A school robotics team builds one robot each season. It needs a wheeled competition robot that two student drivers can steer by radio. It must fetch rubber balls from the floor and hang round panels over openings in walls. Matches are short, run indoors on carpet and involve hard contact. Pushing an opponent should end with the tyres slipping, not the motors stalling.

There is one robot a year and only a few weeks to build it. The team needs it early enough to practise, and it must be repairable between matches with hand tools. The budget is moderate: standard components are welcome, but costly tooling for a single robot is not.

All four sides carry soft padding, which comes off for weighing. A panel is held by its central hole. It must be hung while the padding touches the wall, so the whole panel has to reach beyond the padding.

| Target or limit | Value |
|---|---|
| Frame perimeter, without padding and screw heads | 3,048 mm at most |
| Starting size | inside the frame outline, 1,219 mm high at most |
| Reach beyond the frame in play | 762 mm at most |
| Mass without battery and padding | 56.7 kg at most |
| Top of padding | 190 mm above floor at most |
| Ball | 330 mm, 0.4 kg |
| Ball centre at release | up to 1,100 mm above floor |
| Panel | 1.3 kg, 4.8 mm thick, hole 152.4 mm |
| Panel centres on the walls | 483, 1,194 and 1,905 mm |
| Lowest to highest panel position | 2 s at most |
| Top speed | 3.5 m/s at least |
| Supply | one 12 V battery |
| Compressed air, if used | 8.3 bar stored, 4.1 bar working |

The designer's answer:

**What the limits demand**

The panel must rise 1,905 − 483 = 1,422 mm from a machine that starts under 1,219 mm. The ball needs a floor pickup and a release at 1,100 mm. I plan for 64 kg complete: 52 kg of robot, 6 kg of battery and 6 kg of padding.

**Design decisions**

1. **Two handlers, one at each end.** A single lift could carry both tools. But the claw weighs about 6.4 kg, and on the second stage its weight counts twice in the belt: 2 × 6.4 × 9.81 = 126 N more. So balls go to an arm at the front and panels to a lift at the rear.

2. **A telescoping ball arm.** The wrist sits 555 mm from the pivot and extends by 250 mm.
   - With the same 46° swing, a fixed 555 mm arm holds the ball's centre at 1,085 mm at most, and only with the claw pointing straight up. That is too low to place a ball.
   - A fixed 805 mm arm would stow at about 1,460 mm, which is too high.
   - Extended, with the wrist raised 50°, the ball's centre is at 1,264 mm.
   - The outer box is 153 mm square and the inner one 96 mm, both of 25.4 × 1.6 mm 6063 tube on push-in connectors. Acetal strips still guide 118 mm of the inner box at full extension.

3. **A two-stage lift.** One stage cannot travel 1,422 mm inside a 1,219 mm height. Two stages of 711 mm reach the top panel exactly. A second belt loop moves the inner stage as far again as the first. At full height the guide pads are still 169 mm apart.

4. **A mast that tilts 13°.** Upright, the panel fingers stand 67 mm outside the frame. Hiding them by stroke alone needs 117 mm instead of 50, and the cylinder's body, which already ends 69 mm outside, would have to be longer still. Tilted, the fingers end 427 mm from the robot's middle, inside the frame's 430.

5. **Six wheels on a gear train.** Chains would need tensioners. Module 2 gears of 80 and 62 teeth set the axles 142 mm apart, with bearing seats bored in one set-up. Two motors a side drive through 60/17 × 80/18 = 15.7:1. With 230 mm tyres, 5,676 rpm gives 4.36 m/s free.

6. **Air for end-to-end moves, motors for positions.** Arm, extension, tilt, pusher, reach and fingers need only two positions, so nine cylinders serve them. Drive, lift, wrist and rollers use eight motors.

7. **A rope winch for the wrist.** A gearbox on the hinge would take every knock. The 2 mm rope only raises the claw and goes slack when something pushes the claw up. Four springs tip the claw forward from its stowed pose.

8. **Rollers for balls, fingers for panels.** The 76 mm wheels leave a 310 mm gap, so they squeeze the ball by 20 mm. The closed fingers clear the panel's hole by 14 mm a side. Spread, their sloped lips draw the panel onto sponge pads.

**What each axis needs and has**

Needs rest on estimated masses.

| Axis | Needs | Has |
|---|---|---|
| Drive, both sides | 674 N to slip at a friction of 1 ((56.7 + 12) × 9.81) | 470 N rated, 1,217 N peak (2 × 70 / 0.115) |
| Arm | 62 N·m (6.8 kg at 0.685 m, 7 kg at 0.24 m) | 125 N·m at its weakest |
| Extension | 96 N (10 kg at 77°) | 235 N (573 mm² × 0.41) |
| Wrist | about 20 N·m (13 for 6.8 kg at 0.19 m, 7 against the springs) | 24 N·m rated |
| Lift belt | 142 N ((2.5 + 2 × 6) × 9.81) | 300 N rated |
| Lift brake, at the belt | 284 N (2 × 142) | 314 N (0.3 × 20 / 0.0191) |
| Tilt | 10 N·m (10 kg at 0.45 m, 13°) | 115 N·m |
| Each roller | a share of the ball's 4 N | 21 N at the rim (0.8 / 0.038) |
| Each finger | a share of the panel's 13 N | 62 N spreading |

**Making one robot**

- **Rails, blocks and lugs:** 6 mm 6061 rails, and acetal blocks and cheeks, are cut from plate. Bearing seats are finished in the same set-up as the outline.
- **Tubes:** sawn and drilled. In the arm's outer box, and at the mast's base, heel and crown ties, turned sleeves carry the bolts' clamping force past the thin walls.
- **Ties and brackets:** laser-cut 6061 where flat, 5052 where bent. The two hose brackets are sawn from angle.
- **Gears and axles:** 7075 for the large gears and for the hex axles. The small pinions are hardened 42CrMo4.
- **Jaw and gripper plates:** polycarbonate, which flexes in a collision and springs back.
- **Claw pulleys and spool:** printed, as one robot cannot pay for a mould.
- **Padding:** plywood, foam rolls and fabric.
- **Bought:** wheels, bearings, motors with gearboxes, cylinders, valves, tanks, compressor, connectors, belts and all electronics.

**Cables and hoses**

- The battery feeds a 120 A breaker with a stop button, then a panel with a 40 A branch for each of eight motor controllers.
- Most claw leads run through a drag chain over the arm. The lower roller's lead hangs in a free loop.
- Coiled hose climbs the mast, with the camera lead wound into it.
- A spare coil output of the air module feeds the lift's brake, so the stop button cuts that too.

**Assembly and service**

1. Join the inner rails with cross tubes, bars, belly pan and cheeks.
2. Fit electrics, air supply and gearboxes.
3. Build the mast on a bench. Pin it and the arm cylinders through the inner rails' windows, and tie the reed switch to the right arm cylinder.
4. Fit axles, gears and wheels, then slide on the outer rails. Each axle is pressed into its inner bearing only, so an outer rail comes off by hand.
5. Build the arm, lower it onto the rail blocks and fit the tanks.
6. Drop the padding onto its studs and tighten the wing nuts.
7. Push the claw into its yoke, which winds the springs, and fix it with two screws.
8. Strap in the battery.

**Check against the brief**

| Target | Verdict |
|---|---|
| Perimeter | Met: 2 × (860 + 660) = 3,040 mm, of 3,048 |
| Starting size | To be tested: the stowed claw reaches 1,218 mm with the arm 46° up, and the arm cylinders' last 0.6 mm of stroke can use up the remaining 1 mm. The lower jaw tips must be cut back by 3 mm before release. Measure it with hoses fitted. Outline met only while the winch holds the claw: the claw ends 421 mm and the fingers 427 mm from the middle, of 430 |
| Reach | Met only while the controller keeps the lowered arm retracted: 733 mm, of 762, at the worst wrist angle, 759 mm if the inner box stands as far out as its switch allows, but 947 mm if it extends while down |
| Mass | To be tested: planned at 52 kg, but a piece-by-piece estimate with cables comes to about 56.7 kg, which leaves nothing to spare. Weight must come out before release, first by windows in the belly pan, which has none |
| Padding height | Met: 182.5 mm, of 190 |
| Ball | Pickup to be tested. Release height met: 1,264 mm, for 1,100 |
| Panel heights | Met: 483, 1,194 and 1,905 mm |
| Panel beyond padding | Met: its back face passes the padding by 10.5 mm. The reach cylinder's body stands 19 mm in front of the panel, so it needs the wall's opening |
| Panel grip | To be tested with a 1.3 kg panel |
| Lift time | To be tested: 1,422 / 1,130 = 1.26 s at free speed |
| Top speed | To be tested: 4.36 m/s free leaves 20% for losses |
| Pushing | To be tested: slipping at a friction of 1 takes 40 × 674 / 470 = 57 A a motor. The 40 A branches and the 120 A main breaker carry that only briefly; their trip curves must show how long |
| Supply and air | Met: 12 V, 8.3 bar stored, 4.1 bar working |
| Budget, build time | Not costed or planned: prices, workshop hours and delivery times must be added up before ordering |
| Repair | To be tested: with the padding off, eight screws free an outer rail, then wheels and gears slide off |
| Hard contact | Not shown: collision loads on clips, rails and arm, and tipping with the lift up, have to be worked out |
| Radio control | The radio is drawn; the drivers' controls and the program are still to come |

**Trade-offs and open risks**

- Only the controller stops the arm from extending while it is down. That would add 214 mm and break the reach limit. The controller must extend the arm only when the reed switch on the right arm cylinder shows it raised, and lower it only when the inductive switch in the outer box shows it retracted. That one can still see the inner box when it stands 30 mm out, which adds 26 mm (30 × 214 / 250).
- The tilt has no latch, so venting can let the mast drop forward; it needs a prop, not drawn yet. With motor current alone to hold it, the lift would fall when the stop button is pressed, so its motor has a spring-applied brake. This holds over twice the belt's 142 N, since that load is an estimate. A drive motor stands 29 mm beyond the lift motor's end, so the brake may be no longer than 25 mm. The controller releases it only while it drives the lift.
- The winch has no brake. With the power cut, a raised claw can sink, and the springs outweigh the stowed claw by 4.4 N·m (4 × 2.7 − 6.4), which can tip it out of the outline. Unless the gearbox proves to hold both, the winch needs a brake too.
- Cutting the power leaves air in the cylinders until it is vented by hand. Venting lets the raised arm fall and its extension slide in, so stops must block both before anyone vents the air or works under the arm. Each arm cylinder's rod is bare for 163 mm when the arm is up, and takes a 160 mm length of 30 mm acetal bar with a slot 11.5 mm wide and 21 mm deep. The extension's rod is out of reach inside the inner box. There a 282 mm length of the arm's own tube goes in from the front, and fills the 285 mm between the arm plate and the inner box's right rear post. Hook-and-loop straps hold all three stops. Stops and straps aren't in the model yet; they belong with the hand tools and come off for play.
- All six wheels stand level, so the corner tyres scrub in turns. If the robot hops when turning on carpet, the middle wheels must sit lower.
- The wheel gears hang 33 mm above the floor, open to carpet fluff until guards are added.

**Open points**

The brake may weigh 150 g. With 22 g of switches, and their screws, tie and leads, that takes the last 0.2 kg below the mass limit, so anything more must be saved elsewhere.

Three trials come before the first practice:

- the brake must hold 284 N at the belt with the power cut
- the winch must hold the claw, both raised and stowed, with the power cut
- with either arm switch unplugged, the arm must refuse the move that this switch guards

design.py (build123d, millimetres) builds the pieces and their assembly, and ends with product, the parts list, where each made piece names the folder of its shop programs. Its other words: bodies: what moves as one, the first standing still; joins: how the copies of a body hold; joints: a tree, each at 0 in the pose drawn; stops: copies that meet at the end of a range; loops: pins that close a linkage; couples: gears, screws, belts and cables; rolls: how it runs on the floor; springs: their two ends; cables: drawn only; order: each copy with the way it comes from, and how far; show: about six seconds of the product at work; along: threaded on before the wire is fixed; yearly: how many are made in a year; spec: the ratings, loads, sizes and flows of such a product; drives: what moves each axis; tools: tool points with their payload. Part 1 of 6:

FILE: design.py
"""FRC competition robot: six-wheel chassis, telescoping ball arm with a roller claw, tilting two-stage hatch elevator."""

import math

from build123d import *


# The claw end (-x) is the front; the near side (-y) is the robot's left.
SIDES = ENDS = (-1, 1)
X, Y, Z = Vector(1, 0, 0), Vector(0, 1, 0), Vector(0, 0, 1)
UP = (Align.CENTER, Align.CENTER, Align.MIN)
DOWN = (Align.CENTER, Align.CENTER, Align.MAX)
CORNER = (Align.MIN, Align.MIN)


def polar(radius, angle, centre=(0, 0)):
    return centre[0] + radius * math.cos(math.radians(angle)), centre[1] + radius * math.sin(math.radians(angle))


def heading(a, b):
    return math.degrees(math.atan2(b[1] - a[1], b[0] - a[0]))


# ---------------------------------------------------------------- standard sizes
PITCH = {3: 0.5, 4: 0.7, 5: 0.8, 6: 1, 8: 1.25, 10: 1.5, 16: 1.5}  # M16 is fine, on a cylinder's nose
CLEAR = {3: 3.4, 4: 4.5, 5: 5.5, 6: 6.6, 8: 9, 10: 11}
HEX, HEX_BORE, HEX_PRINTED, HEX_CHAMFER = 12.7, 12.75, 12.9, 1.5  # 1/2 inch hex shaft
BEARING_BORE, BEARING_D, BEARING_SEAT = 9.525, 28.575, 6.4  # 3/8 x 1-1/8 inch flanged ball bearing
BEARING_FLANGE_D, BEARING_FLANGE, BEARING_RING_D, BEARING_NOSE = 31.1, 1.6, 19.5, 3
BEARING_FIT, JOURNAL_D, JOURNAL = 28.56, BEARING_BORE + 0.01, BEARING_SEAT + BEARING_NOSE
SLIP_D, END_FLOAT, PLASTIC_FIT = 9.49, 0.5, 28.48  # a shaft's free journal and its float; a bearing's seat in polycarbonate
SLEEVE_D, HEX_SLEEVE_WALL, BAR_SLEEVE_WALL = 19.05, 2.1, 1.4
MOTOR_PILOT, MOTOR_BOLTS, PILOT_HOLE = 19, 50.8, 19.2  # CIM motor face
TUBE, TUBE_WALL = 25.4, 1.6
BAR = 19
PLATE, SHEET = 6, 4
BELT_PITCH, BELT_T = 5, 2.2  # HTD 5M
PRESS, LEAD_IN = 0.04, 0.4  # oversize of the bushes; chamfer of their seats
SPACER_D, SPACER_BORE = 12, 7
CRUSH_D, CRUSH_HOLE, CRUSH_PLAY = 8, 8.1, 0.1  # the sleeves round bolts that go through tubes
PIN_D, PIN_FIT, PIN_L = 3, 2.98, 18
LEG, LEG_PIN_D, LEG_PIN = 19, 3.2, 10  # a connector's leg, and the 1/8 inch spring pin through it

# ---------------------------------------------------------------- chassis
FRAME_X, FRAME_Y, FRAME_TOP = 430, 330, 205
INNER_Y, INNER_BOTTOM, OUTER_BOTTOM = 216, 60, 80
WELL = FRAME_Y - INNER_Y - 2 * PLATE
WHEEL_R, TYRE_W, TYRE_Y, TREAD, TREAD_COUNT, RIM_R = 115, 80, 280, 3, 24, 96
TRAIN_MODULE, WHEEL_TEETH, IDLER_TEETH, PINION_TEETH, GEAR_W = 2, 80, 62, 18, 10
MOTOR_MODULE, CLUSTER_TEETH, MOTOR_TEETH, CLUSTER_W, BACKLASH = 1.25, 60, 17, 8, 0.12
SPOKES, SPOKE_W, GEAR_HUB_D, GEAR_RIM, SPOKE_FILLET = 5, 8, 32, 9, 5  # the rim is measured from the pitch circle
IDLER_X = TRAIN_MODULE * (WHEEL_TEETH + IDLER_TEETH) / 2
WHEEL_X = 2 * IDLER_X
AXLES_X = [k * IDLER_X for k in range(-2, 3)]
GEAR_Y = INNER_Y + PLATE + BEARING_NOSE
AXLE_HEX = WELL - 2 * BEARING_NOSE - END_FLOAT
HUB_L = AXLE_HEX - GEAR_W
CLUSTER = polar(TRAIN_MODULE * (WHEEL_TEETH + PINION_TEETH) / 2, 140, (WHEEL_X, WHEEL_R))
MOTORS = [polar(MOTOR_MODULE * (CLUSTER_TEETH + MOTOR_TEETH) / 2, a, CLUSTER) for a in (130, 50)]
GEARBOX_POSTS = [polar(50, a, CLUSTER) for a in (180, 270, 0)]
GEARBOX_GAP, MOTOR_D, MOTOR_L, MOTOR_SHAFT_D, MOTOR_SHAFT_L, PINION_OUT, KEY = 23, 60, 58, 8, 35, 26, 2
CLUSTER_BORE, PINION_BORE, KEYWAY_TOP = 9.55, 8.03, (MOTOR_SHAFT_D + KEY) / 2 + 0.1
PINION_HUB_D, PINION_HUB = 16, 8
MOTOR_Y = INNER_Y - GEARBOX_GAP - PLATE
CLUSTER_Y = MOTOR_Y + PLATE + BEARING_NOSE
CLUSTER_L, CLUSTER_HUB = INNER_Y + PLATE - BEARING_SEAT - CLUSTER_Y, 8
PINION_SHAFT_L = GEAR_Y - CLUSTER_Y + JOURNAL
END_T, END_SCREWS_Z = 12, (92, 193)
BLOCK_W, BLOCK_T, BLOCK_TOP, BLOCK_SCREWS, BLOCK_SCREW_Z = 76, 20, 208, 56, 197
STUD_IN, STUD_L, SET_SCREW_L, STUD_DEPTH, STUD_ENGAGED = 19, 45, 25, 14, 12
CROSS_D, CROSS_X, CROSS_Z = 22, FRAME_X - STUD_IN, (125, BLOCK_TOP - STUD_DEPTH - 11)
CROSS_BORE, INSERT_L = 18, 16  # the lower cross tubes
DECK, PAN_L, PAN_W, PAN_T, PAN_SCREW_Y = 82, 750, 430, 3, 110
CROSS_BAR, BARS_X = 12, (-365, -82, 82, 365)
BAR_Z = DECK - PAN_T - CROSS_BAR / 2
CHEEK_T, FOOT_X, FOOT_Z, FOOT_PIN, FOOT_GAP = 25, 355, 150, 10, 26

# ---------------------------------------------------------------- bumpers
BUMPER_Z, BUMPER_GAP, BOARD_T, BOARD_H, CLOTH, FLAP = 119, 3, 18, 125, 1, 22
NOODLE_D = BOARD_H / 2
SIDE_BOARD_L, END_BOARD_L, END_BUMPER_L = 896, 662, 816
CLIP_W, CLIP_T, CLIP_REACH, CLIP_BOTTOM, CLIP_SCREWS_Z = 32, 3, 32, 137, (145, 168)

# ---------------------------------------------------------------- arm: s along it from the pivot, w toward the near side, n up
PIVOT, PIVOT_D, ARM_ANGLE, ARM_SWING = (-IDLER_X, 240), 16, 31, 46
BRACKET_Y, BRACKET_T, BRACKET_W, BRACKET_H, BRACKET_FOOT, BRACKET_SCREWS = 219, 5, 60, 58, 56, 32
BRACKET_SCREW_Y = BRACKET_Y + 42
ARM_REAR, ARM_L, ARM_TEE, ARM_RAILS = 47, 430, 207, 64
SLIDE_REAR, SLIDE_RAILS, SLIDE_TRAVEL, SLIDE_PLAY = 82, 35.3, 250, 0.5
SLIDE_FRONT, SLIDE_HALF = SLIDE_REAR + ARM_L, SLIDE_RAILS + TUBE / 2
RAIL_L = ARM_L - 2 * TUBE
RAIL_START = ARM_REAR + TUBE
STRIP_L, STRIP_W, STRIP_T, STRIP_RIB, STRIP_EDGE = 376, 35, 12, 8, 73
STRIP_MID = ARM_REAR + ARM_L / 2
EYE_S, EYE_N = 336, ARM_RAILS + TUBE / 2 + BAR / 2
STRIP_BOLTS = (112, EYE_S, 2 * STRIP_MID - 112)
LUG_T, LUG_BOLTS, LUG_BUSH_D = 12, 40, 20
RING_D, RING_T, INNER_RINGS, RINGS, STACK_PLAY = 32, 12, 2, 11, 0.2
RAM_Y, RAM_D, RAM_BORE, RAM_END, RAM_STROKE, RAM_EYE_W = 101.3, 40, 38.1, 262, 152, 13
PUSH_D, PUSH_BORE, PUSH_L, COUPLER_L, COUPLER_STUD = 29, 27, 338, 32, 18

# ---------------------------------------------------------------- wrist and claw: u out of the claw from the wrist, v toward the upper jaw
WRIST, WRIST_D, WRIST_BUSH_D, WRIST_SWING, CLAW_ANGLE = (555, -38), 16, 20, 110, -43
STOP_R, STOP_ANGLE, BUFFER_D, BUFFER_BORE, THRUST_T = 76, -104, 26, 15.5, 3  # the lower stop
STOP, WRIST_SCREW_HOLE = polar(STOP_R, STOP_ANGLE, WRIST), 8.2
STOW_PAD_D, STOW_PAD_T, STOW_PAD_N = 8, 3, 40  # the upper stop
CLEVIS_W, CLEVIS_H, CLEVIS_T, ROPE_PIN, ROPE_SLEEVE_D = 20, 25, 3, (496, 66), 8
CLAW_HALF, CLAW_BACK = 134, 32
BACK_EDGE, UPPER_TIP, LOWER_TIP, THROAT = (-88, 163), (447, 155, 53), (333, -203, 60), (258, 12, 80)
ROLLERS, ROLLER_D, ROLLER_W, ROLLER_WHEELS = [(447, 155), (325, -211)], 76, 51, 3
ROOTS, BELT_IDLER, IDLER_D = [(97, 132), (97, -71)], (126, 77), 22
TIE_BARS, TIE_D = [(48, 87), (48, -17)], 16
STANDOFFS, STANDOFF_D = [(424, 195), (200, -135), (284, -233)], 12.7
SPARE_HOLES, SMALL_HOLES = [(302, 180), (146, -50)], [(38, 124), (38, 38)]
SLEEVE_R, SLEEVE_ANGLE = math.hypot(*TIE_BARS[1]), heading((0, 0), TIE_BARS[1]) + CLAW_ANGLE - ARM_ANGLE  # the lower tie bar, in the arm's axes
LUG_W = 19
WINCH, SPOOL_D, SPOOL_FLANGE_D, WIRE_D, WINCH_WINDOW = (58, 138), 40, 56, 2, 42
GEARHEAD, GEARHEAD_BOLT_ANGLE, COLLAR_D, COLLAR_L, OUTPUT_L = 44, 45, 15, 10, 22
ROLLER_HEAD, WINCH_HEAD, CAN_D, CAN_L, TAB_R, TAB_L = 36, 45, 42, 63, 15, 6  # planetary gearboxes on 775 motors
ROOT_TEETH, TIP_TEETH, PULLEY_FLANGE, PULLEY_LIP, PULLEY_FACE, CLAW_BELT_W = 32, 20, 2, 4, 10, 9
PULLEY_W = CLAW_HALF + COLLAR_L
CLAW_BELT_MID = PULLEY_W + PULLEY_FLANGE + PULLEY_FACE / 2
ROLLER_HEX = 2 * (CLAW_HALF - BEARING_NOSE)
ROLLER_NOSE = PULLEY_W + OUTPUT_L + 2 - ROLLER_HEX / 2
PULLEY_PIN = OUTPUT_L - 4
PUSHER_V, PUSHER_REAR, PUSHER_L, PUSHER_STROKE, PUSHER_SCREWS, PAD_D = 30, 28, 105, 75, (72, 118), 80
BALL_D, BALL, BALL_WAY, BALL_TRAVEL = 330, (447, -30), 168.5, 137
SPRING_R, SPRING_WIRE, SPRING_TURNS, SPRING_PITCH, SPRING_SEAT, MANDREL_D = 20, 2.8, 5, 2.9, 26, 32

# ---------------------------------------------------------------- mast
MAST_HALF, UPRIGHT_DEPTH, STAGE_GAP, STAGE_TRAVEL, TILT = 139, 38.1, 2, 711, 13
MAST_FRONT, MAST_REAR = FOOT_X - UPRIGHT_DEPTH / 2, FOOT_X + UPRIGHT_DEPTH / 2
UPRIGHTS_Y = [MAST_HALF - TUBE / 2 - k * (TUBE + STAGE_GAP) for k in range(3)]
UPRIGHTS_Z = [(132, 1110), (180, 1205), (234, 1215)]
PAD_H, PAD_T, PAD_LAP, PAD_RIB, PAD_PLAY, PAD_BOLTS = 50, 6, 9, 6, 0.3, (-16, 0, 16)
BUFFER_Y, BUFFER_SIZE, BUFFER_GRIP, BUFFER_GIVE = 42, (30, 20, 12), 8, 4  # the lift's end stops
# At full height each stage is still guided by pads 170 apart.
MAST_PAD_Z = UPRIGHTS_Z[0][1] - PAD_H / 2
HEAD_PAD_Z = MAST_PAD_Z + PAD_H + BUFFER_GIVE
HEEL_PAD_Z, FOOT_PAD_Z, INNER_PAD_Z = UPRIGHTS_Z[1][0] + PAD_H / 2, UPRIGHTS_Z[2][0] + PAD_H / 2, MAST_PAD_Z - STAGE_TRAVEL
TIE_BACK = MAST_FRONT - PAD_T - SHEET
TIE_X, TOP_TIE_X = TIE_BACK - SHEET, TIE_BACK - PLATE
BASE_TIE_Z, BASE_TIE_H, BASE_BOLTS, BASE_BOLT_Y = 213, 70, (-20, 20), 131
HEEL_TIE_Z = (BASE_TIE_Z + BASE_TIE_H / 2 + BUFFER_GIVE, MAST_PAD_Z - PAD_H / 2 - STAGE_TRAVEL - BUFFER_GIVE)
HEEL_BOLT_Y, HEEL_BOLTS_Z, CROWN_Z = 105, (257, 304, 336), 1190
MAST_BUSH_D, TILT_EYE_Z, TILT_D, TILT_BORE, TILT_ROD, TILT_END, TILT_STROKE = 14, 438, 28.6, 27, 8, 350, 63.5
TILT_BALLS, TILT_BALL_W, RIVET_FLANGE = (26, 16), 16, 1.5  # the balls of the foot and of the rod end
LIFT_TEETH, LIFT_BELT_W, LIFT_BELT_Y = 24, 15, -29
LIFT_R = LIFT_TEETH * BELT_PITCH / math.tau - 0.57
CLAMP_L, CLAMP_H, CLAMP_T, CLAMP_BELT, CLAMP_BOLTS, CLAMP_SCREWS, CAP_T = 50, 40, 12, 33, 24, 24, 5
BELT_TAKE_UP = 6  # the upper idlers are set in slots
SLOT_WASHER_T, MAST_SPACER_D, MAST_SPACER_EDGE = 1.6, 20, 0.5  # large washers and a wide spacer bridge the slots
LIFT_X = TIE_X - CLAMP_T - BELT_T - LIFT_R
CASCADE_X, CASCADE_Z, LIFT_CLAMP_Z = TIE_BACK + CLAMP_BELT, (280, 1138), 307
CASCADE_CORE = CASCADE_X - OUTPUT_L / 2
CLAMP_Y = LIFT_R + BELT_T
LIFT_MOTOR_Y = LIFT_BELT_Y + OUTPUT_L / 2 + COLLAR_L
IDLER_BRACKET_Y = LIFT_BELT_Y + OUTPUT_L / 2 + SLOT_WASHER_T
LIFT_BOLT_Y, IDLER_BOLT_Y, SWITCH_SCREWS, SWITCH_T = -36, 8, 18, 8.5
BRAKE_D, BRAKE_L = 40, 25  # on the lift motor's end; a drive motor stands 29 beyond it
SWITCH_L, SWITCH_W, SWITCH_GAP, TARGET_D, TARGET_L = 28, 12, 2, 12, 10
CARRIER_X, CARRIER_HALF, CARRIER_Z, CARRIER_BOLT = TIE_BACK + 2 * CLAMP_BELT, 154, (409, 535), (66.5, 515)
CARRIER_GAP = CARRIER_X - MAST_REAR
GRIP_HALF, GRIP_Z, GRIP_T, GRIP_GAP, CLIP_Y = 168, (398, 872), 5, 35, -112
GRIP_X = CARRIER_X + SHEET + GRIP_T
GRIP_POSTS = [(s * 144, z) for z in (420, 522, 858) for s in SIDES]
HATCH_Z, HATCH_HOLE, HATCH_T = 483, 152.4, 4.8  # the game's hatch panel
# The head holds the panel 475 from the robot's middle, and its reach takes that 11 past the bumper
REACH, REACH_SIZE, REACH_L, REACH_PLATE, REACH_GAP, REACH_SCREWS = 50, (83, 36), 87, 10, 6, (35, 9)
REACH_X, HEAD_X, GRIP_NOTCH = CARRIER_X + SHEET, 464, (160, 650)
RAM_BLOCK_L, RAM_BLOCK_W, RAM_BLOCK_T, RAM_BLOCK_SCREWS = 40, 32, 12, 20
SPONGE_D, SPONGE_T, SPONGE_SQUEEZE, SPONGE_AT = 30, 10, 3, 70
FINGER_T, FINGER_WEB, FINGER_H, FINGER_HEEL, FINGER_L, FINGER_LIP, LIP_SLOPE = 16, 10, 26, 14, 33, 12, 15
FINGER_STROKE, FINGER_SPARE, FINGER_PLAY, FINGER_RAM_W, FINGER_RAM_L = 30, 4, 0.2, 30, 57
FINGER_SEAT = HATCH_HOLE / 2 + FINGER_SPARE - FINGER_STROKE
FINGER_RAM_END = FINGER_SEAT + FINGER_HEEL + FINGER_STROKE + 4 + FINGER_RAM_L
HOSE_BRACKETS_Y, ANGLE, ANGLE_T, HOSE_BRACKET_W, HOSE_BRACKET_Z = (-25, 42), 32, 3, 40, 1176
CAMERA_Y, CAMERA_Z, CAMERA_OUT = -215, 1162, 16
TRIPOD_D, TRIPOD_PITCH = 6.35, 1.27  # 1/4-20 tripod thread

# ---------------------------------------------------------------- electrics and air
BATTERY, BATTERY_AT, BATTERY_PLAY = (181, 76, 167), (-5, -176), 2
STOP_W, STOP_H, STOP_FOOT, STOP_FLARE, STOP_SCREWS = 30, 85, 52, 22, (26, 44)
TANK_D, TANK_L, SHORT_TANK_L, TANK_X, TANK_Z, BANDS_Y = 70, 305, 216, 22, 335, (-66, 74)
TANKS = [(TANK_X, TANK_Z), polar(TANK_D, 120, (TANK_X, TANK_Z)), polar(TANK_D, 60, (TANK_X, TANK_Z))]
PORT_D, PORT_PITCH, PORT_L = 13.7, 1.41, 10  # 1/4 NPT
TANK_TOP = TANKS[1][1] + TANK_D / 2
STAND_W, STAND_BASE, STAND_T, STAND_HALF, STAND_FOOT = 30, 56, 3, 100, 24
LAMP_Y, LAMP_Z, THIN = -80, 470, 2
CHAIN_D, CHAIN_Y, CHAIN_Z, LOOM_D, LOOM_ON_CHAIN, LOOM_TIES_X = 18, -44, 576, 10, (8, 12), (-620, -291)
CONTROLLER, TIE_NOTCHES, CABLE_TIE_W, CABLE_TIE_T = (70, 35, 25), (-11, 11), 5, 1.2
# Units on the belly pan: the offsets of their two mounting holes, then their places (x, y)
PAN_UNITS = {
    "Power panel": ((88, 52), [(-195, 0)]),
    "Main controller": ((64, 62), [(165, 0)]),
    "Valve manifold": ((44, 28), [(-15, 0)]),
    "Compressor": ((55, 18), [(0, 170)]),
    "Air module": ((45, 20), [(-140, 160)]),
    "Voltage module": ((20, 18), [(-324, 0)]),
    "Regulator": ((14, 0), [(115, 140)]),
    "Pressure block": ((24, 0), [(280, 60)]),
    "Pan controller": ((27, 0), [(200, -130), (200, 130), (295, -80), (-250, -110), (-250, -165), (-250, 110)]),
}
BREAKER_AT, BREAKER_SCREWS, RADIO_AT, RADIO_SCREWS, UNIT_FLANGE = (-215, 180), 58, (-320, 194), 60, 10


# ================================================================ shared features
def on(origin, up, along=None):
    """A place whose z axis points along up."""
    return Plane(origin, x_dir=along, z_dir=up).location


def chain(circles):
    """The face inside a taut line that runs anticlockwise round circles (x, y, r); r < 0 is hollow, r = 0 a corner."""
    pairs = list(zip(circles, circles[1:] + circles[:1]))
    normals = [heading(a, b) - math.degrees(math.acos((a[2] - b[2]) / math.dist(a[:2], b[:2]))) for a, b in pairs]
    edges = []
    for (a, b), before, after in zip(pairs, normals[-1:] + normals, normals):
        if a[2]:
            turn = (after - before) % 360 - 360 * (a[2] < 0)
            edges.append(Edge.make_three_point_arc(*(polar(a[2], before + turn * k / 2, a) for k in range(3))))
        edges.append(Edge.make_line(polar(a[2], after, a), polar(b[2], after, b)))
    return Face(Wire(edges))


def holes(d, places):
    with Locations(*places):
        Circle(d / 2, mode=Mode.SUBTRACT)


def windows(width, height, radius, places):
    with Locations(*places):
        RectangleRounded(width, height, radius, mode=Mode.SUBTRACT)


def hexagon(flats, mode=Mode.ADD):
    RegularPolygon(flats / 2, 6, major_radius=False, mode=mode)


def rod(d, start, end, mode=Mode.ADD):
    """A round feature on the z axis."""
    with Locations((0, 0, start)):
        Cylinder(d / 2, end - start, align=UP, mode=mode)


def drilled(d, depth, places):
    with Locations(*places):
        Cylinder(d / 2, depth, align=DOWN, mode=Mode.SUBTRACT)


def tapped(d, depth, places):
    """Blind threads; the core hole goes three pitches deeper."""
    drilled(d, depth, places)
    drilled(d - PITCH[d], depth + 3 * PITCH[d], places)


def countersunk(d, head, places):
    with Locations(*places):
        Cone(d / 2, head / 2, (head - d) / 2, align=DOWN, mode=Mode.SUBTRACT)


def mouths(part, d):
    """The edges of the holes of one diameter, from below upward."""
    return ShapeList(e for e in part.edges().filter_by(GeomType.CIRCLE) if abs(2 * e.radius - d) < 0.001).sort_by(Axis.Z)


def take_up_slot(place):
    """An upright slot for an idler's bolt, through a wall at place."""
    with BuildSketch(place, mode=Mode.PRIVATE) as slot:
        SlotCenterToCenter(BELT_TAKE_UP, CLEAR[6], rotation=90)
    extrude(slot.sketch, amount=SHEET, both=True, mode=Mode.SUBTRACT)


def both_ends(length):
    return [on((0, 0, 0), -Z), on((0, 0, length), Z)]


def motor_face(centre, angle):
    """The two bolts of a CIM motor face."""
    return [polar(MOTOR_BOLTS / 2, angle + a, centre) for a in (0, 180)]


def gear_outline(module, teeth):
    """Involute teeth of 20 degrees, the first one on the x axis."""
    pitch = module * teeth / 2
    base, root, tip = pitch * math.cos(math.radians(20)), pitch - 1.25 * module, pitch + module
    unrolled = lambda r: math.degrees(math.tan(math.acos(base / r)) - math.acos(base / r))
    half = lambda r: 90 / teeth - math.degrees(BACKLASH / 2 / pitch) + unrolled(pitch) - unrolled(r)
    start = max(base, root)
    radii = [start + (tip - start) * (k / 5) ** 1.5 for k in range(6)]
    edges = []
    for a in (360 * k / teeth for k in range(teeth)):
        for way in SIDES:
            edges.append(Edge.make_spline([Vector(polar(r, a + way * half(r))) for r in radii]))
            if start > root:
                edges.append(Edge.make_line(polar(root, a + way * half(start)), polar(start, a + way * half(start))))
        edges.append(Edge.make_three_point_arc(*(polar(tip, a + k * half(tip)) for k in (-1, 0, 1))))
        edges.append(Edge.make_three_point_arc(polar(root, a + half(start)), polar(root, a + 180 / teeth), polar(root, a + 360 / teeth - half(start))))
    face = Face(Wire(edges))
    return face if face.normal_at().Z > 0 else -face


def pulley_r(teeth):
    return teeth * BELT_PITCH / math.tau - 0.57


def pulley_outline(teeth):
    """HTD 5M grooves."""
    with BuildSketch() as outline:
        Circle(pulley_r(teeth))
        with PolarLocations(pulley_r(teeth) - 0.6, teeth):
            Circle(1.6, mode=Mode.SUBTRACT)
    return outline.sketch


def bent_section(points, thickness, radius):
    """The section of a bent strip whose middle runs through points."""
    with BuildSketch() as section:
        with BuildLine():
            FilletPolyline(*points, radius=radius + thickness / 2)
        trace(line_width=thickness)
    return section.sketch


def band(circles, thickness, width):
    """An endless belt or strap that lies on circles (x, y, r), centred on z = 0."""
    with BuildPart() as strap:
        with BuildSketch():
            add(chain([(x, y, r + math.copysign(thickness, 1)) for x, y, r in circles]))
            add(chain(circles), mode=Mode.SUBTRACT)
        extrude(amount=width / 2, both=True)
    return strap.part


def sleeve(outside, bore, length, edge=0):
    with BuildPart() as tube:
        rod(outside, 0, length)
        rod(bore, 0, length, Mode.SUBTRACT)
        if edge:
            chamfer([e for e in tube.edges().filter_by(GeomType.CIRCLE) if e.radius > bore / 2 + 0.1], edge)
    return tube.part


def standoff(d, length, thread, depth):
    with BuildPart() as post:
        rod(d, 0, length)
        tapped(thread, depth, both_ends(length))
    return post.part


def square_tube(length, depth=TUBE, bores=()):
    """Along z; bores are (diameter, place) and go through both walls."""
    with BuildPart() as tube:
        with BuildSketch():
            Rectangle(depth, TUBE)
            Rectangle(depth - 2 * TUBE_WALL, TUBE - 2 * TUBE_WALL, mode=Mode.SUBTRACT)
        extrude(amount=length)
        for d, place in bores:
            with Locations(place):
                Cylinder(d / 2, 2 * depth, mode=Mode.SUBTRACT)
    return tube.part


def box_tube(length, bolts=()):
    """A tube of the arm's boxes, drilled for a pin at each end and for its bolts, whose sleeves go in through the wall at +x."""
    with BuildPart() as tube:
        add(square_tube(length, bores=through_x(LEG_PIN_D, (LEG_PIN, length - LEG_PIN)) + through_x(CLEAR[5], bolts)))
        if bolts:
            drilled(CRUSH_HOLE, 2 * TUBE_WALL, [on((TUBE / 2, 0, z), X) for z in bolts])
    return tube.part


def shoulder_sleeve(head_d, head, bore):
    """Its shank goes through an upright and keeps the walls apart; its head, above z = 0, holds a plate off."""
    with BuildPart() as bush:
        rod(CRUSH_D, CRUSH_PLAY - UPRIGHT_DEPTH, 0)
        chamfer(bush.edges().sort_by(Axis.Z)[0], 0.4)
        rod(head_d, 0, head)
        rod(bore, -UPRIGHT_DEPTH, head, Mode.SUBTRACT)
    return bush.part


def through_x(d, heights, y=0):
    return [(d, on((0, y, z), X)) for z in heights]


def hex_shaft(start, end, low, high):
    """Hex bar with chamfered corners, and a journal (diameter, length) beyond each end."""
    with BuildPart() as shaft:
        rod(1.2 * HEX, start, end)
        chamfer(shaft.edges().filter_by(GeomType.CIRCLE), HEX_CHAMFER)
        with BuildSketch(Plane.XY.offset(start)):
            hexagon(HEX)
        extrude(amount=end - start, mode=Mode.INTERSECT)
        rod(low[0], start - low[1], start)
        rod(high[0], end, end + high[1])
        tips = shaft.edges().filter_by(GeomType.CIRCLE).sort_by(Axis.Z)
        chamfer([tips[0], tips[-1]], 0.5)
    return shaft.part


# ================================================================ chassis
END_SCREWS = [(e * (FRAME_X - END_T / 2), z) for e in ENDS for z in END_SCREWS_Z]
RAIL_BLOCK_SCREWS = [(e * IDLER_X + k * BLOCK_SCREWS / 2, BLOCK_SCREW_Z) for e in ENDS for k in ENDS]
CROSS_SCREWS = [(e * CROSS_X, z) for e in ENDS for z in CROSS_Z] + [(x, BAR_Z) for x in BARS_X]
BREAKER_HOLES = [(BREAKER_AT[0] + k * BREAKER_SCREWS / 2, BREAKER_AT[1]) for k in ENDS]
RADIO_HOLES = [(RADIO_AT[0] + k * RADIO_SCREWS / 2, RADIO_AT[1]) for k in ENDS]
UNIT_SCREWS = [(x + k * dx, y + k * dy) for (dx, dy), places in PAN_UNITS.values() for x, y in places for k in ENDS]
STAND_BOLT_Y = STAND_HALF + STAND_FOOT - 8
DECK_BOLTS = [(TANK_X + k * (STAND_BASE / 2 - 8), s * STAND_BOLT_Y) for s in SIDES for k in ENDS]
# The battery stands between the left inner rail and four stops: one at each end, and two on the cross bars
STOP_END, STOP_SIDE = BATTERY[0] / 2 + BATTERY_PLAY, BATTERY_AT[1] + BATTERY[1] / 2 + BATTERY_PLAY
STOP_BOLTS = [(BATTERY_AT[0] + e * (STOP_END + k), BATTERY_AT[1]) for e in ENDS for k in STOP_SCREWS] + [(x, STOP_SIDE + k) for x in BARS_X[1:3] for k in STOP_SCREWS]
PAN_SCREWS = [(x, s * PAN_SCREW_Y) for x in BARS_X for s in SIDES if (x, s * PAN_SCREW_Y) not in STOP_BOLTS]
STRAP_X, STRAP_W, STRAP_T = BATTERY_AT[0] - 40, 25, 1.5


def make_outer_rail():
    with BuildPart() as rail:
        with BuildSketch():
            with Locations((-FRAME_X, OUTER_BOTTOM)):
                Rectangle(2 * FRAME_X, FRAME_TOP - OUTER_BOTTOM, align=CORNER)
            holes(BEARING_FIT, [(x, WHEEL_R) for x in AXLES_X])
            holes(CLEAR[5], END_SCREWS + RAIL_BLOCK_SCREWS)
            holes(5, [(x, BLOCK_SCREW_Z) for x in (*AXLES_X[::2], 35 - FRAME_X, FRAME_X - 35)] + [(x + k * 48, 179) for x in AXLES_X[::2] for k in ENDS])
            windows(94, 74, 12, [((k + 0.5) * IDLER_X, 131) for k in range(-3, 3)])
        extrude(amount=PLATE)
        chamfer(mouths(rail, BEARING_FIT), LEAD_IN)
    return rail.part


def make_inner_rail():
    with BuildPart() as rail:
        with BuildSketch():
            with Locations((-FRAME_X, INNER_BOTTOM)):
                Rectangle(2 * FRAME_X, FRAME_TOP - INNER_BOTTOM, align=CORNER)
            holes(BEARING_FIT, [(x, WHEEL_R) for x in AXLES_X] + [CLUSTER])
            holes(CLEAR[5], END_SCREWS + RAIL_BLOCK_SCREWS)
            holes(CLEAR[6], CROSS_SCREWS)
            holes(5, GEARBOX_POSTS + BREAKER_HOLES + RADIO_HOLES)
            windows(94, 96, 12, [(e * IDLER_X / 2, 134) for e in ENDS])
            windows(94, 94, 12, [(-1.5 * IDLER_X, 123)])
            windows(88, 96, 12, [(e * 352, 134) for e in ENDS])
            windows(94, 42, 12, [(1.5 * IDLER_X, 97)])
            holes(30, [(x, 153) for x in AXLES_X[3:]])
            holes(26, [(1.5 * IDLER_X + k * 34, 143) for k in ENDS])
        extrude(amount=PLATE)
        chamfer(mouths(rail, BEARING_FIT), LEAD_IN)
    return rail.part


def make_end_plate():
    """Closes a wheel well; x runs across the well."""
    with BuildPart() as plate:
        with BuildSketch():
            with Locations((-WELL / 2, OUTER_BOTTOM)):
                Rectangle(WELL, FRAME_TOP - OUTER_BOTTOM, align=CORNER)
            windows(72, 90, 12, [(0, 135)])
        extrude(amount=END_T)
        tapped(5, 12, [on((s * WELL / 2, z, END_T / 2), s * X) for s in SIDES for z in END_SCREWS_Z])
    return plate.part


def make_rail_block():
    """Ties the rails between two wheels; y runs outward from the inner rail."""
    start = INNER_Y + PLATE
    with BuildPart() as block:
        with BuildSketch():
            with Locations((-BLOCK_W / 2, 0)):
                Rectangle(BLOCK_W, WELL, align=CORNER)
            holes(6, [(k * BRACKET_SCREWS / 2, BRACKET_SCREW_Y - start) for k in ENDS])
        extrude(amount=BLOCK_T)
        tapped(6, STUD_DEPTH, [on((0, FRAME_Y - STUD_IN - start, BLOCK_T), Z)])
        height = BLOCK_SCREW_Z - BLOCK_TOP + BLOCK_T
        tapped(5, 12, [on((k * BLOCK_SCREWS / 2, y, height), way) for k in ENDS for y, way in ((0, -Y), (WELL, Y))])
    return block.part


def make_cross_tube():
    """A lower one; it is hollow, and takes a threaded insert at each end."""
    return sleeve(CROSS_D, CROSS_BORE, 2 * INNER_Y)


def cheek_tube(cheeks):
    """An upper cross tube; the screw of each cheek stands in it as a dowel"""
    with BuildPart() as bar:
        add(standoff(CROSS_D, 2 * INNER_Y, 6, 16))
        tapped(6, STUD_DEPTH, [on((0, CROSS_D / 2, INNER_Y + s * y), Y) for y in cheeks for s in SIDES])
    return bar.part


def make_front_cross_tube():
    return cheek_tube(FRONT_CHEEKS)


def make_rear_cross_tube():
    return cheek_tube(REAR_CHEEKS)


def make_cross_bar():
    with BuildPart() as bar:
        Box(CROSS_BAR, CROSS_BAR, 2 * INNER_Y, align=UP)
        tapped(6, 16, both_ends(2 * INNER_Y))
        drilled(4, CROSS_BAR, [on((CROSS_BAR / 2, 0, INNER_Y - y), X) for y in (PAN_SCREW_Y, -PAN_SCREW_Y, STOP_SIDE + STOP_SCREWS[1])])
    return bar.part


def make_belly_pan():
    with BuildPart() as pan:
        with BuildSketch():
            RectangleRounded(PAN_L, PAN_W, 10)
            holes(CLEAR[4], PAN_SCREWS + UNIT_SCREWS + DECK_BOLTS + STOP_BOLTS)
            with Locations(*[(STRAP_X, BATTERY_AT[1] + s * (BATTERY[1] / 2 + 2)) for s in SIDES]):
                SlotCenterToCenter(STRAP_W + 1, 7, mode=Mode.SUBTRACT)
        extrude(amount=PAN_T)
    return pan.part


def make_foot_cheek():
    """Sits on both cross tubes; a pair carries the pin of an arm cylinder or of the mast."""
    inner, bottom, boss = 2 * CROSS_X - FRAME_X, CROSS_Z[0] - STUD_IN, 16
    with BuildPart() as cheek:
        with BuildSketch():
            add(chain([(CROSS_X, CROSS_Z[0], CROSS_Z[0] - bottom), (FRAME_X - 5, BLOCK_TOP - 5, 5), (inner + 3, BLOCK_TOP - 3, 3),
                       (inner - 8, FOOT_Z + boss + 8, -8), (FOOT_X, FOOT_Z, boss)]))
            holes(CROSS_D + 0.1, [(CROSS_X, z) for z in CROSS_Z])
            holes(FOOT_PIN + 0.1, [(FOOT_X, FOOT_Z)])
            add(chain([(CROSS_X, sum(CROSS_Z) / 2, 9), (FOOT_X + 26, FOOT_Z - 2, 9)]), mode=Mode.SUBTRACT)
        extrude(amount=CHEEK_T)
        drilled(6.2, BLOCK_TOP - CROSS_Z[1], [on((CROSS_X, BLOCK_TOP, CHEEK_T / 2), Y)])
    return cheek.part


def make_axle():
    """It is pressed into its inner bearing and slides in the outer one, so that the outer rail comes off by hand."""
    return hex_shaft(0, AXLE_HEX, (JOURNAL_D, JOURNAL), (SLIP_D, JOURNAL + END_FLOAT))


def make_axle_sleeve():
    return sleeve(SLEEVE_D, SLEEVE_D - 2 * HEX_SLEEVE_WALL, HUB_L)


def train_gear(teeth):
    pitch = TRAIN_MODULE * teeth / 2
    with BuildPart() as gear:
        with BuildSketch():
            add(gear_outline(TRAIN_MODULE, teeth))
            hexagon(HEX_BORE, Mode.SUBTRACT)
        extrude(amount=GEAR_W)
        with BuildSketch() as bays:
            Circle(pitch - GEAR_RIM)
            Circle(GEAR_HUB_D / 2, mode=Mode.SUBTRACT)
            with PolarLocations(pitch / 2, SPOKES):
                Rectangle(pitch, SPOKE_W, mode=Mode.SUBTRACT)
            fillet(bays.vertices(), SPOKE_FILLET)
        extrude(amount=GEAR_W, mode=Mode.SUBTRACT)
    return gear.part


def make_wheel_gear():
    return train_gear(WHEEL_TEETH)


def make_idler_gear():
    return train_gear(IDLER_TEETH)


def make_pinion_shaft():
    with BuildPart() as shaft:
        rod(JOURNAL_D, -PINION_SHAFT_L, 0)
        chamfer(shaft.edges().sort_by(Axis.Z)[0], 0.5)
        extrude(gear_outline(TRAIN_MODULE, PINION_TEETH), amount=GEAR_W)
        drilled(PIN_FIT, 2 * JOURNAL_D, [on((JOURNAL_D, 0, CLUSTER_Y + CLUSTER_HUB / 2 - GEAR_Y), X)])
    return shaft.part


def make_cluster_gear():
    with BuildPart() as gear:
        rod(SLEEVE_D, 0, CLUSTER_L)
        extrude(Pos(0, 0, CLUSTER_HUB) * gear_outline(MOTOR_MODULE, CLUSTER_TEETH), amount=CLUSTER_W)
        rod(CLUSTER_BORE, 0, CLUSTER_L, Mode.SUBTRACT)
        drilled(PIN_FIT, 2 * SLEEVE_D, [on((SLEEVE_D, 0, CLUSTER_HUB / 2), X)])
    return gear.part


def make_motor_pinion():
    with BuildPart() as pinion:
        rod(PINION_HUB_D, -PINION_HUB, 0)
        extrude(gear_outline(MOTOR_MODULE, MOTOR_TEETH), amount=GEAR_W)
        with BuildSketch():
            Circle(PINION_BORE / 2)
            Rectangle(KEYWAY_TOP, KEY, align=(Align.MIN, Align.CENTER))
        extrude(amount=GEAR_W, both=True, mode=Mode.SUBTRACT)
        drilled(4, PINION_HUB_D / 2, [on((0, PINION_HUB_D / 2, -PINION_HUB / 2), Y)])
    return pinion.part


def make_motor_plate():
    with BuildPart() as plate:
        with BuildSketch():
            add(chain([(*p, 10) for p in GEARBOX_POSTS] + [(*p, MOTOR_D / 2 + 3) for p in MOTORS[::-1]]))
            holes(BEARING_FIT, [CLUSTER])
            holes(PILOT_HOLE, MOTORS)
            holes(CLEAR[5], GEARBOX_POSTS + [p for motor in MOTORS for p in motor_face(motor, 90)])
        extrude(amount=PLATE)
        chamfer(mouths(plate, BEARING_FIT), LEAD_IN)
    return plate.part


def make_gearbox_spacer():
    return sleeve(10, 6, GEARBOX_GAP)


def make_battery_stop():
    """x runs away from the battery, y is up; its flared top leads the battery in."""
    knee = (SHEET / 2, STOP_H)
    with BuildPart() as stop:
        extrude(bent_section([(STOP_FOOT, SHEET / 2), (SHEET / 2, SHEET / 2), knee, polar(STOP_FLARE, 60, knee)], SHEET, 5), amount=STOP_W / 2, both=True)
        drilled(CLEAR[4], SHEET, [on((x, SHEET, 0), Y) for x in STOP_SCREWS])
    return stop.part


def make_tank_stand():
    """One leg under the tanks; x runs outward from the robot's middle, y is up."""
    low, high, leg = STAND_T / 2, TANK_Z - TANK_D / 2 - DECK - STAND_T / 2, STAND_HALF - STAND_T / 2
    toe = STAND_HALF + STAND_FOOT
    with BuildPart() as stand:
        extrude(bent_section([(-BANDS_Y[0] - 14, high), (leg, high), (leg, low), (toe, low)], STAND_T, 4), amount=STAND_BASE / 2, both=True)
        with BuildSketch(Plane.ZY):
            edge = [(STAND_BASE / 2, 0), (STAND_BASE / 2, 20), (STAND_W / 2, high - 20), (STAND_W / 2, high + STAND_T)]
            Polygon(*edge, *[(-x, y) for x, y in reversed(edge)], align=None)
        extrude(amount=toe, both=True, mode=Mode.INTERSECT)
        drilled(CLEAR[4], STAND_T, [on((y, STAND_T, x - TANK_X), Y) for x, y in DECK_BOLTS[2:]])
    return stand.part


def make_lamp_bracket():
    """Lies on the upper tanks under both bands; x runs along the tanks, y is up."""
    height, width = LAMP_Z - TANK_TOP, TANK_D + 6
    with BuildPart() as bracket:
        extrude(bent_section([(BANDS_Y[1] + 12, THIN / 2), (LAMP_Y + THIN / 2, THIN / 2), (LAMP_Y + THIN / 2, height + 30)], THIN, THIN), amount=width / 2, both=True)
        with BuildSketch(Plane.ZY):
            add(chain([(-width / 2, 12, 0), (-width / 2, 0, 0), (width / 2, 0, 0), (width / 2, 12, 0), (0, height, 18)]))
            holes(22.5, [(0, height)])  # 22 mm panel hole
        extrude(amount=TANK_L, both=True, mode=Mode.INTERSECT)
    return bracket.part


# ================================================================ bumpers: x along, y outward from the board's back, z up
def cheeks_y(middle):
    return [middle + k * (FOOT_GAP + CHEEK_T) / 2 for k in SIDES]


FRONT_CHEEKS, REAR_CHEEKS = cheeks_y(RAM_Y), cheeks_y(UPRIGHTS_Y[0])
SIDE_CLIPS, FRONT_CLIPS, REAR_CLIPS = IDLER_X, FRONT_CHEEKS[1], REAR_CHEEKS[0]


def bumper_board(length, clips):
    """Flat; z = 0 is its back."""
    with BuildPart() as board:
        Box(length, BOARD_H, BOARD_T, align=DOWN)
        drilled(2.8, 14, [(k * c, z - BUMPER_Z, 0) for c in clips for k in ENDS for z in CLIP_SCREWS_Z])
    return board.part


def make_side_board():
    return bumper_board(SIDE_BOARD_L, [SIDE_CLIPS])


def make_end_board():
    return bumper_board(END_BOARD_L, [FRONT_CLIPS, REAR_CLIPS])


def make_side_noodle():
    return sleeve(NOODLE_D, 19, SIDE_BOARD_L)


def make_end_noodle():
    return sleeve(NOODLE_D, 19, END_BUMPER_L)


def bumper_cover(length, board, clips):
    """Cloth round board and foam, folded onto the board's back and over both ends."""
    front, top, round_r = BOARD_T + NOODLE_D, BOARD_H / 2, NOODLE_D / 2
    wrap = lambda t: chain([(CLOTH, CLOTH - top, CLOTH + t), (front - round_r, round_r - top, round_r + t), (front - round_r, top - round_r, round_r + t),
                            (CLOTH, top - CLOTH, CLOTH + t)])
    back = 0 if board == length else BOARD_T + CLOTH
    with BuildPart() as cover:
        with BuildSketch(Plane.YZ):
            add(wrap(CLOTH))
            add(wrap(0), mode=Mode.SUBTRACT)
            Rectangle(4 * CLOTH, BOARD_H - 2 * FLAP, mode=Mode.SUBTRACT)
        extrude(amount=length / 2, both=True)
        with Locations(*[(k * (clips[0] + clips[-1]) / 2, 0, top) for k in ENDS]):
            Box(CLIP_W + 2 + clips[0] - clips[-1], 6 * CLOTH, 3 * FLAP, mode=Mode.SUBTRACT)
        if back:
            with Locations(*[(k * (board + length) / 2, 0, 0) for k in ENDS]):
                Box(length, 2 * back, 2 * BOARD_H, mode=Mode.SUBTRACT)
        with BuildPart() as end:
            with BuildSketch(Plane.YZ.offset(length / 2 + CLOTH)):
                add(wrap(CLOTH))
                with Locations((back + CLOTH, 0)):
                    Rectangle(front - back - 3 * CLOTH, 2 * BOARD_H, align=(Align.MIN, Align.CENTER), mode=Mode.INTERSECT)
            extrude(amount=CLOTH)
            x, y = length / 2 + 1.5 * CLOTH, front + CLOTH / 2
            extrude(bent_section([(x - 5, y), (x, y), (x, y - 5)], CLOTH, CLOTH), amount=top - round_r - 2, both=True)
            mirror(about=Plane.YZ)
    return cover.part


def make_side_cover():
    return bumper_cover(SIDE_BOARD_L, SIDE_BOARD_L, [SIDE_CLIPS])


def make_end_cover():
    return bumper_cover(END_BUMPER_L, END_BOARD_L, [FRONT_CLIPS, REAR_CLIPS])


def make_bumper_clip():
    """Hooks over the frame onto a stud; x runs outward from the frame's face, y is up."""
    middle, top = CLIP_T / 2, BLOCK_TOP + CLIP_T / 2
    with BuildPart() as clip:
        extrude(bent_section([(middle, CLIP_BOTTOM), (middle, top), (-CLIP_REACH, top)], CLIP_T, CLIP_T), amount=CLIP_W / 2, both=True)
        drilled(CLEAR[6], CLIP_T, [on((-STUD_IN, BLOCK_TOP + CLIP_T, 0), Y)])
        seats = [on((0, z, 0), -X) for z in CLIP_SCREWS_Z]
        drilled(4.2, CLIP_T, seats)
        countersunk(4.2, 8, seats)
    return clip.part


# ================================================================ arm
STACK_START = ARM_RAILS + LUG_T / 2 + STACK_PLAY
RINGS_Y = [STACK_START + k * RING_T + (TILT_BALL_W + 2 * STACK_PLAY) * (k >= INNER_RINGS) for k in range(RINGS)]
TILT_FOOT_Y, TILT_EYE_Y = RINGS_Y[INNER_RINGS] - STACK_PLAY - TILT_BALL_W / 2, MAST_HALF + RIVET_FLANGE + TILT_BALL_W / 2
UPPER_REAR_L = ARM_TEE - TUBE / 2 - RAIL_START
UPPER_FRONT_START, UPPER_FRONT_L = ARM_TEE + TUBE / 2, RAIL_L - UPPER_REAR_L - TUBE
RUNG_L, SLIDE_RUNG_L = 2 * ARM_RAILS - TUBE, 2 * SLIDE_RAILS - TUBE
EYE_HALF = RAM_Y - RAM_EYE_W / 2 - 0.5
YOKE_FACE, YOKE_INSIDE = SLIDE_FRONT + SHEET, 2 * LUG_W + PLATE + THRUST_T
# Eight bolts hold the yoke. They go through the front tubes where the connectors' legs fill them, in place of pins
YOKE_BOLTS = [p for a in (-SLIDE_RAILS, SLIDE_RAILS) for b in (LEG_PIN - SLIDE_RUNG_L / 2, SLIDE_RUNG_L / 2 - LEG_PIN) for p in ((a, b), (b, a))]
WRIST_SWITCH = (33, 34)
# On a guide strip, it sees the end of an inner rail while the inner box is retracted
SLIDE_SWITCH = (132, SLIDE_HALF + SWITCH_GAP + SWITCH_W / 2)


def make_pivot_bracket():
    """x runs outward from its inner face, y is up from the rail block."""
    with BuildPart() as bracket:
        extrude(bent_section([(BRACKET_T / 2, BRACKET_H), (BRACKET_T / 2, BRACKET_T / 2), (BRACKET_FOOT, BRACKET_T / 2)], BRACKET_T, 6.5), amount=BRACKET_W / 2, both=True)
        chamfer(bracket.edges().filter_by(Axis.X).group_by(Axis.Y)[-1], 8)
        drilled(PIVOT_D + 0.2, BRACKET_T, [on((0, PIVOT[1] - BLOCK_TOP, 0), -X)])
        drilled(CLEAR[6], BRACKET_T, [on((BRACKET_SCREW_Y - BRACKET_Y, BRACKET_T, k * BRACKET_SCREWS / 2), Y) for k in ENDS])
    return bracket.part


def make_pivot_shaft():
    with BuildPart() as shaft:
        rod(PIVOT_D, 0, 2 * (BRACKET_Y + BRACKET_T))
        chamfer(shaft.edges().filter_by(GeomType.CIRCLE), 0.5)
        tapped(10, 21, both_ends(2 * (BRACKET_Y + BRACKET_T)))
    return shaft.part


def make_pivot_ring():
    return sleeve(RING_D, PIVOT_D + 0.25, RING_T, 0.5)


def make_lower_rail():
    return box_tube(RAIL_L, [s - RAIL_START for s in STRIP_BOLTS])


def make_upper_rear_rail():
    return box_tube(UPPER_REAR_L, [STRIP_BOLTS[0] - RAIL_START])


def make_upper_front_rail():
    return box_tube(UPPER_FRONT_L, [s - UPPER_FRONT_START for s in STRIP_BOLTS[1:]])


def make_arm_rung():
    return box_tube(RUNG_L)


def make_arm_post():
    return box_tube(RUNG_L, [(RUNG_L + k * LUG_BOLTS) / 2 for k in ENDS])


def make_arm_crush_sleeve():
    """Goes in with its bolt, through the tube's near wall, and stands on the far one."""
    return sleeve(CRUSH_D, CLEAR[5], TUBE - TUBE_WALL - CRUSH_PLAY, 0.3)


def make_slide_rail():
    return box_tube(RAIL_L)


def make_slide_rung():
    return box_tube(SLIDE_RUNG_L)


def make_yoke_rung():
    return square_tube(SLIDE_RUNG_L, bores=through_x(CLEAR[5], (LEG_PIN, SLIDE_RUNG_L - LEG_PIN)))


def make_clevis_rung():
    with BuildPart() as tube:
        add(make_yoke_rung())
        drilled(CLEAR[5], TUBE, [on((0, TUBE / 2, SLIDE_RUNG_L / 2), Y)])
    return tube.part


def make_rope_sleeve():
    """Carries the rope's thimble, and keeps the clevis open when its pin is tightened."""
    return sleeve(ROPE_SLEEVE_D, CLEAR[5], CLEVIS_W - 2 * CLEVIS_T - CRUSH_PLAY, 0.3)


def make_rope_clevis():
    """A short channel on the inner box; y is up, and z runs back along the arm."""
    with BuildPart() as clevis:
        with BuildSketch():
            Rectangle(CLEVIS_W, CLEVIS_H, align=(Align.CENTER, Align.MIN))
            with Locations((0, CLEVIS_T)):
                Rectangle(CLEVIS_W - 2 * CLEVIS_T, CLEVIS_H, align=(Align.CENTER, Align.MIN), mode=Mode.SUBTRACT)
        extrude(amount=TUBE)
        drilled(CLEAR[5], CLEVIS_T, [on((0, 0, TUBE / 2), -Y)])
        drilled(CLEAR[5], CLEVIS_W, [on((CLEVIS_W / 2, ROPE_PIN[1] - SLIDE_HALF, SLIDE_FRONT - ROPE_PIN[0]), X)])
    return clevis.part


STRIP_LIP = ARM_RAILS - TUBE / 2 - SLIDE_HALF - SLIDE_PLAY
RIB_EDGE, RIB_NOTCH, RIB_NOTCHES = ARM_RAILS - TUBE / 2, TUBE + 1, [k * (STRIP_MID - ARM_TEE) for k in ENDS]


def make_guide_strip():
    """Its rebate takes a corner of the inner box; y is the distance from the arm's middle, z = 0 lies on the rail.

    A rib behind the lip bears on the rail's side, and is notched for the rung"""
    with BuildPart() as strip:
        with BuildSketch():
            with Locations((0, STRIP_EDGE)):
                Rectangle(STRIP_L, STRIP_W, align=(Align.CENTER, Align.MAX))
            holes(CLEAR[5], [(k * (s - STRIP_MID), ARM_RAILS) for s in STRIP_BOLTS[1:] for k in ENDS])
        extrude(amount=STRIP_T)
        with Locations((0, 0, STRIP_LIP)):
            Box(STRIP_L, 2 * (SLIDE_HALF + SLIDE_PLAY), STRIP_T, align=UP, mode=Mode.SUBTRACT)
        with Locations((0, (STRIP_EDGE - STRIP_W + RIB_EDGE) / 2)):
            Box(STRIP_L, RIB_EDGE - STRIP_EDGE + STRIP_W, STRIP_RIB, align=DOWN)
        with Locations(*[(x, 0) for x in RIB_NOTCHES]):
            Box(RIB_NOTCH, 2 * STRIP_EDGE, STRIP_RIB, align=DOWN, mode=Mode.SUBTRACT)
        # All four strips are alike, but only one carries the switch
        tapped(3, 6, [(SLIDE_SWITCH[0] - STRIP_MID + k * SWITCH_SCREWS / 2, SLIDE_SWITCH[1], STRIP_T) for k in ENDS])
    return strip.part

def make_arm_plate():
    with BuildPart() as plate:
        with BuildSketch():
            RectangleRounded(2 * ARM_RAILS + TUBE, 2 * ARM_RAILS + TUBE, 4)
            holes(CLEAR[8], [(0, 0)])
            holes(CLEAR[5], [(s * ARM_RAILS, k * LUG_BOLTS / 2) for s in SIDES for k in ENDS])
            windows(90, 34, 8, [(0, k * 33) for k in ENDS])
        extrude(amount=PLATE)
    return plate.part


def make_arm_lug():
    base, half = ARM_REAR - PLATE, LUG_BOLTS / 2 + 10
    with BuildPart() as lug:
        with BuildSketch():
            add(chain([(0, 0, 18), (base - 20, -half, 0), (base, -half, 0), (base, half, 0), (base - 20, half, 0)]))
            holes(LUG_BUSH_D, [(0, 0)])
        extrude(amount=LUG_T)
        tapped(5, 15, [on((base, k * LUG_BOLTS / 2, LUG_T / 2), X) for k in ENDS])
        chamfer(mouths(lug, LUG_BUSH_D)[-1], LEAD_IN)
    return lug.part


def make_eye_bar():
    with BuildPart() as bar:
        Box(BAR, BAR, 2 * EYE_HALF, align=UP)
        tapped(8, 15, both_ends(2 * EYE_HALF))
        drilled(CLEAR[5], BAR, [on((BAR / 2, 0, EYE_HALF + s * ARM_RAILS), X) for s in SIDES])
    return bar.part


def make_wrist_yoke():
    """In the arm's own axes."""
    base, wall, knee = SLIDE_FRONT + SHEET / 2, YOKE_INSIDE + SHEET / 2, SLIDE_FRONT + 11
    with BuildPart() as yoke:
        extrude(bent_section([(WRIST[0] + 20, -wall), (base, -wall), (base, wall), (WRIST[0] + 20, wall)], SHEET, 5), amount=3 * SLIDE_HALF, both=True)
        with BuildSketch(Plane.XZ):
            add(chain([(SLIDE_FRONT, -SLIDE_HALF, 0), (knee - 1, -SLIDE_HALF - 2, -2), (*STOP, 12), (*polar(SLEEVE_R + 1, SLEEVE_ANGLE, WRIST), -SLEEVE_D / 2 - 3),
                       (*WRIST, 14), (knee, SLIDE_HALF, 0), (SLIDE_FRONT, SLIDE_HALF, 0)]))
            holes(WRIST_SCREW_HOLE, [WRIST, STOP])
        extrude(amount=2 * wall, both=True, mode=Mode.INTERSECT)
        drilled(CLEAR[8], SHEET, [on((SLIDE_FRONT, 0, 0), -X)])
        drilled(CLEAR[5], SHEET, [on((SLIDE_FRONT, *p), -X) for p in YOKE_BOLTS])
        drilled(3, SHEET, [on((SLIDE_FRONT, WRIST_SWITCH[0], WRIST_SWITCH[1] + k * SWITCH_SCREWS / 2), -X) for k in ENDS])
    return yoke.part


def make_wrist_shaft():
    """Clamped between the yoke's legs. One is the hinge; the other carries the buffer that the lowered claw lies on."""
    with BuildPart() as shaft:
        rod(WRIST_D, 0, 2 * YOKE_INSIDE)
        chamfer(shaft.edges().filter_by(GeomType.CIRCLE), 0.5)
        tapped(8, 17, both_ends(2 * YOKE_INSIDE))
    return shaft.part


def make_wrist_spacer():
    return sleeve(MANDREL_D, WRIST_D + 0.2, LUG_W - 2 * STACK_PLAY, 0.5)


# ================================================================ claw
def jaw_outline():
    with BuildSketch() as outline:
        add(chain([(CLAW_BACK, BACK_EDGE[0], 0), LOWER_TIP, (*THROAT[:2], -THROAT[2]), UPPER_TIP, (CLAW_BACK, BACK_EDGE[1], 0)]))
        holes(PLASTIC_FIT, ROLLERS)
        holes(PILOT_HOLE, ROOTS)
        holes(CLEAR[5], STANDOFFS + SPARE_HOLES + [p for root in ROOTS for p in motor_face(root, GEARHEAD_BOLT_ANGLE)])
        holes(CLEAR[6], TIE_BARS)
        holes(CLEAR[8], [BELT_IDLER])
    return outline.sketch


def make_jaw_plate():
    with BuildPart() as plate:
        with BuildSketch():
            add(jaw_outline())
            holes(3, SMALL_HOLES)
        extrude(amount=PLATE)
        chamfer(mouths(plate, PLASTIC_FIT), LEAD_IN)
    return plate.part


def make_far_jaw_plate():
    with BuildPart() as plate:
        with BuildSketch():
            add(jaw_outline())
            holes(WINCH_WINDOW, [WINCH])  # for the winch motor's tabs and air inlets
        extrude(amount=PLATE)
        chamfer(mouths(plate, PLASTIC_FIT), LEAD_IN)
    return plate.part


def seen_by_claw(point, swing):
    """A point of the arm in the claw's axes, with the wrist raised by swing."""
    return polar(math.dist(WRIST, point), heading(WRIST, point) + ARM_ANGLE - CLAW_ANGLE - swing)


LEAD_WINDOW, STOW_EDGE = (84, 66), YOKE_FACE + STOW_PAD_T


def make_claw_lug():
    """Hinge, winch mount and pusher mount in one. Its toe lands on the buffer, and its heel on a rubber pad when the claw is stowed."""
    hollow, toe = (*seen_by_claw(STOP, 0), -BUFFER_D / 2), (*seen_by_claw(polar(BUFFER_D / 2 + 11, -20, STOP), 0), 10)
    notch, heel = (*seen_by_claw((STOW_EDGE - 10, SLIDE_HALF), WRIST_SWING), -10), (*seen_by_claw((STOW_EDGE + 8, STOW_PAD_N - 12), WRIST_SWING), 8)
    with BuildPart() as lug:
        with BuildSketch():
            add(chain([(0, 0, 20), (*TIE_BARS[1], 14), hollow, toe, (PUSHER_SCREWS[1], PUSHER_V, 14), (*WINCH, 32), notch, heel]))
            holes(WRIST_BUSH_D, [(0, 0)])
            holes(TIE_D + 0.1, TIE_BARS)
            holes(PILOT_HOLE, [WINCH])
            holes(CLEAR[5], motor_face(WINCH, GEARHEAD_BOLT_ANGLE) + [(u, PUSHER_V) for u in PUSHER_SCREWS])
            holes(26, [LEAD_WINDOW, (40, 40)])
        extrude(amount=PLATE)
        chamfer(mouths(lug, WRIST_BUSH_D)[-1], LEAD_IN)
    return lug.part


def make_tie_bar():
    return standoff(TIE_D, 2 * CLAW_HALF, 6, 15)


def make_tie_sleeve():
    return sleeve(SLEEVE_D, SLEEVE_D - 2 * BAR_SLEEVE_WALL, CLAW_HALF - LUG_W - PLATE)


def make_tie_spacer():
    return sleeve(SLEEVE_D, SLEEVE_D - 2 * BAR_SLEEVE_WALL, 2 * LUG_W)


def make_jaw_standoff():
    return standoff(STANDOFF_D, 2 * CLAW_HALF, 5, 12)


def make_roller_shaft():
    with BuildPart() as shaft:
        add(hex_shaft(END_FLOAT, ROLLER_HEX, (SLIP_D, JOURNAL + END_FLOAT), (JOURNAL_D, ROLLER_NOSE)))
        drilled(PIN_FIT, 2 * JOURNAL_D, [on((JOURNAL_D, 0, ROLLER_HEX / 2 + PULLEY_W + PULLEY_PIN), X)])
    return shaft.part
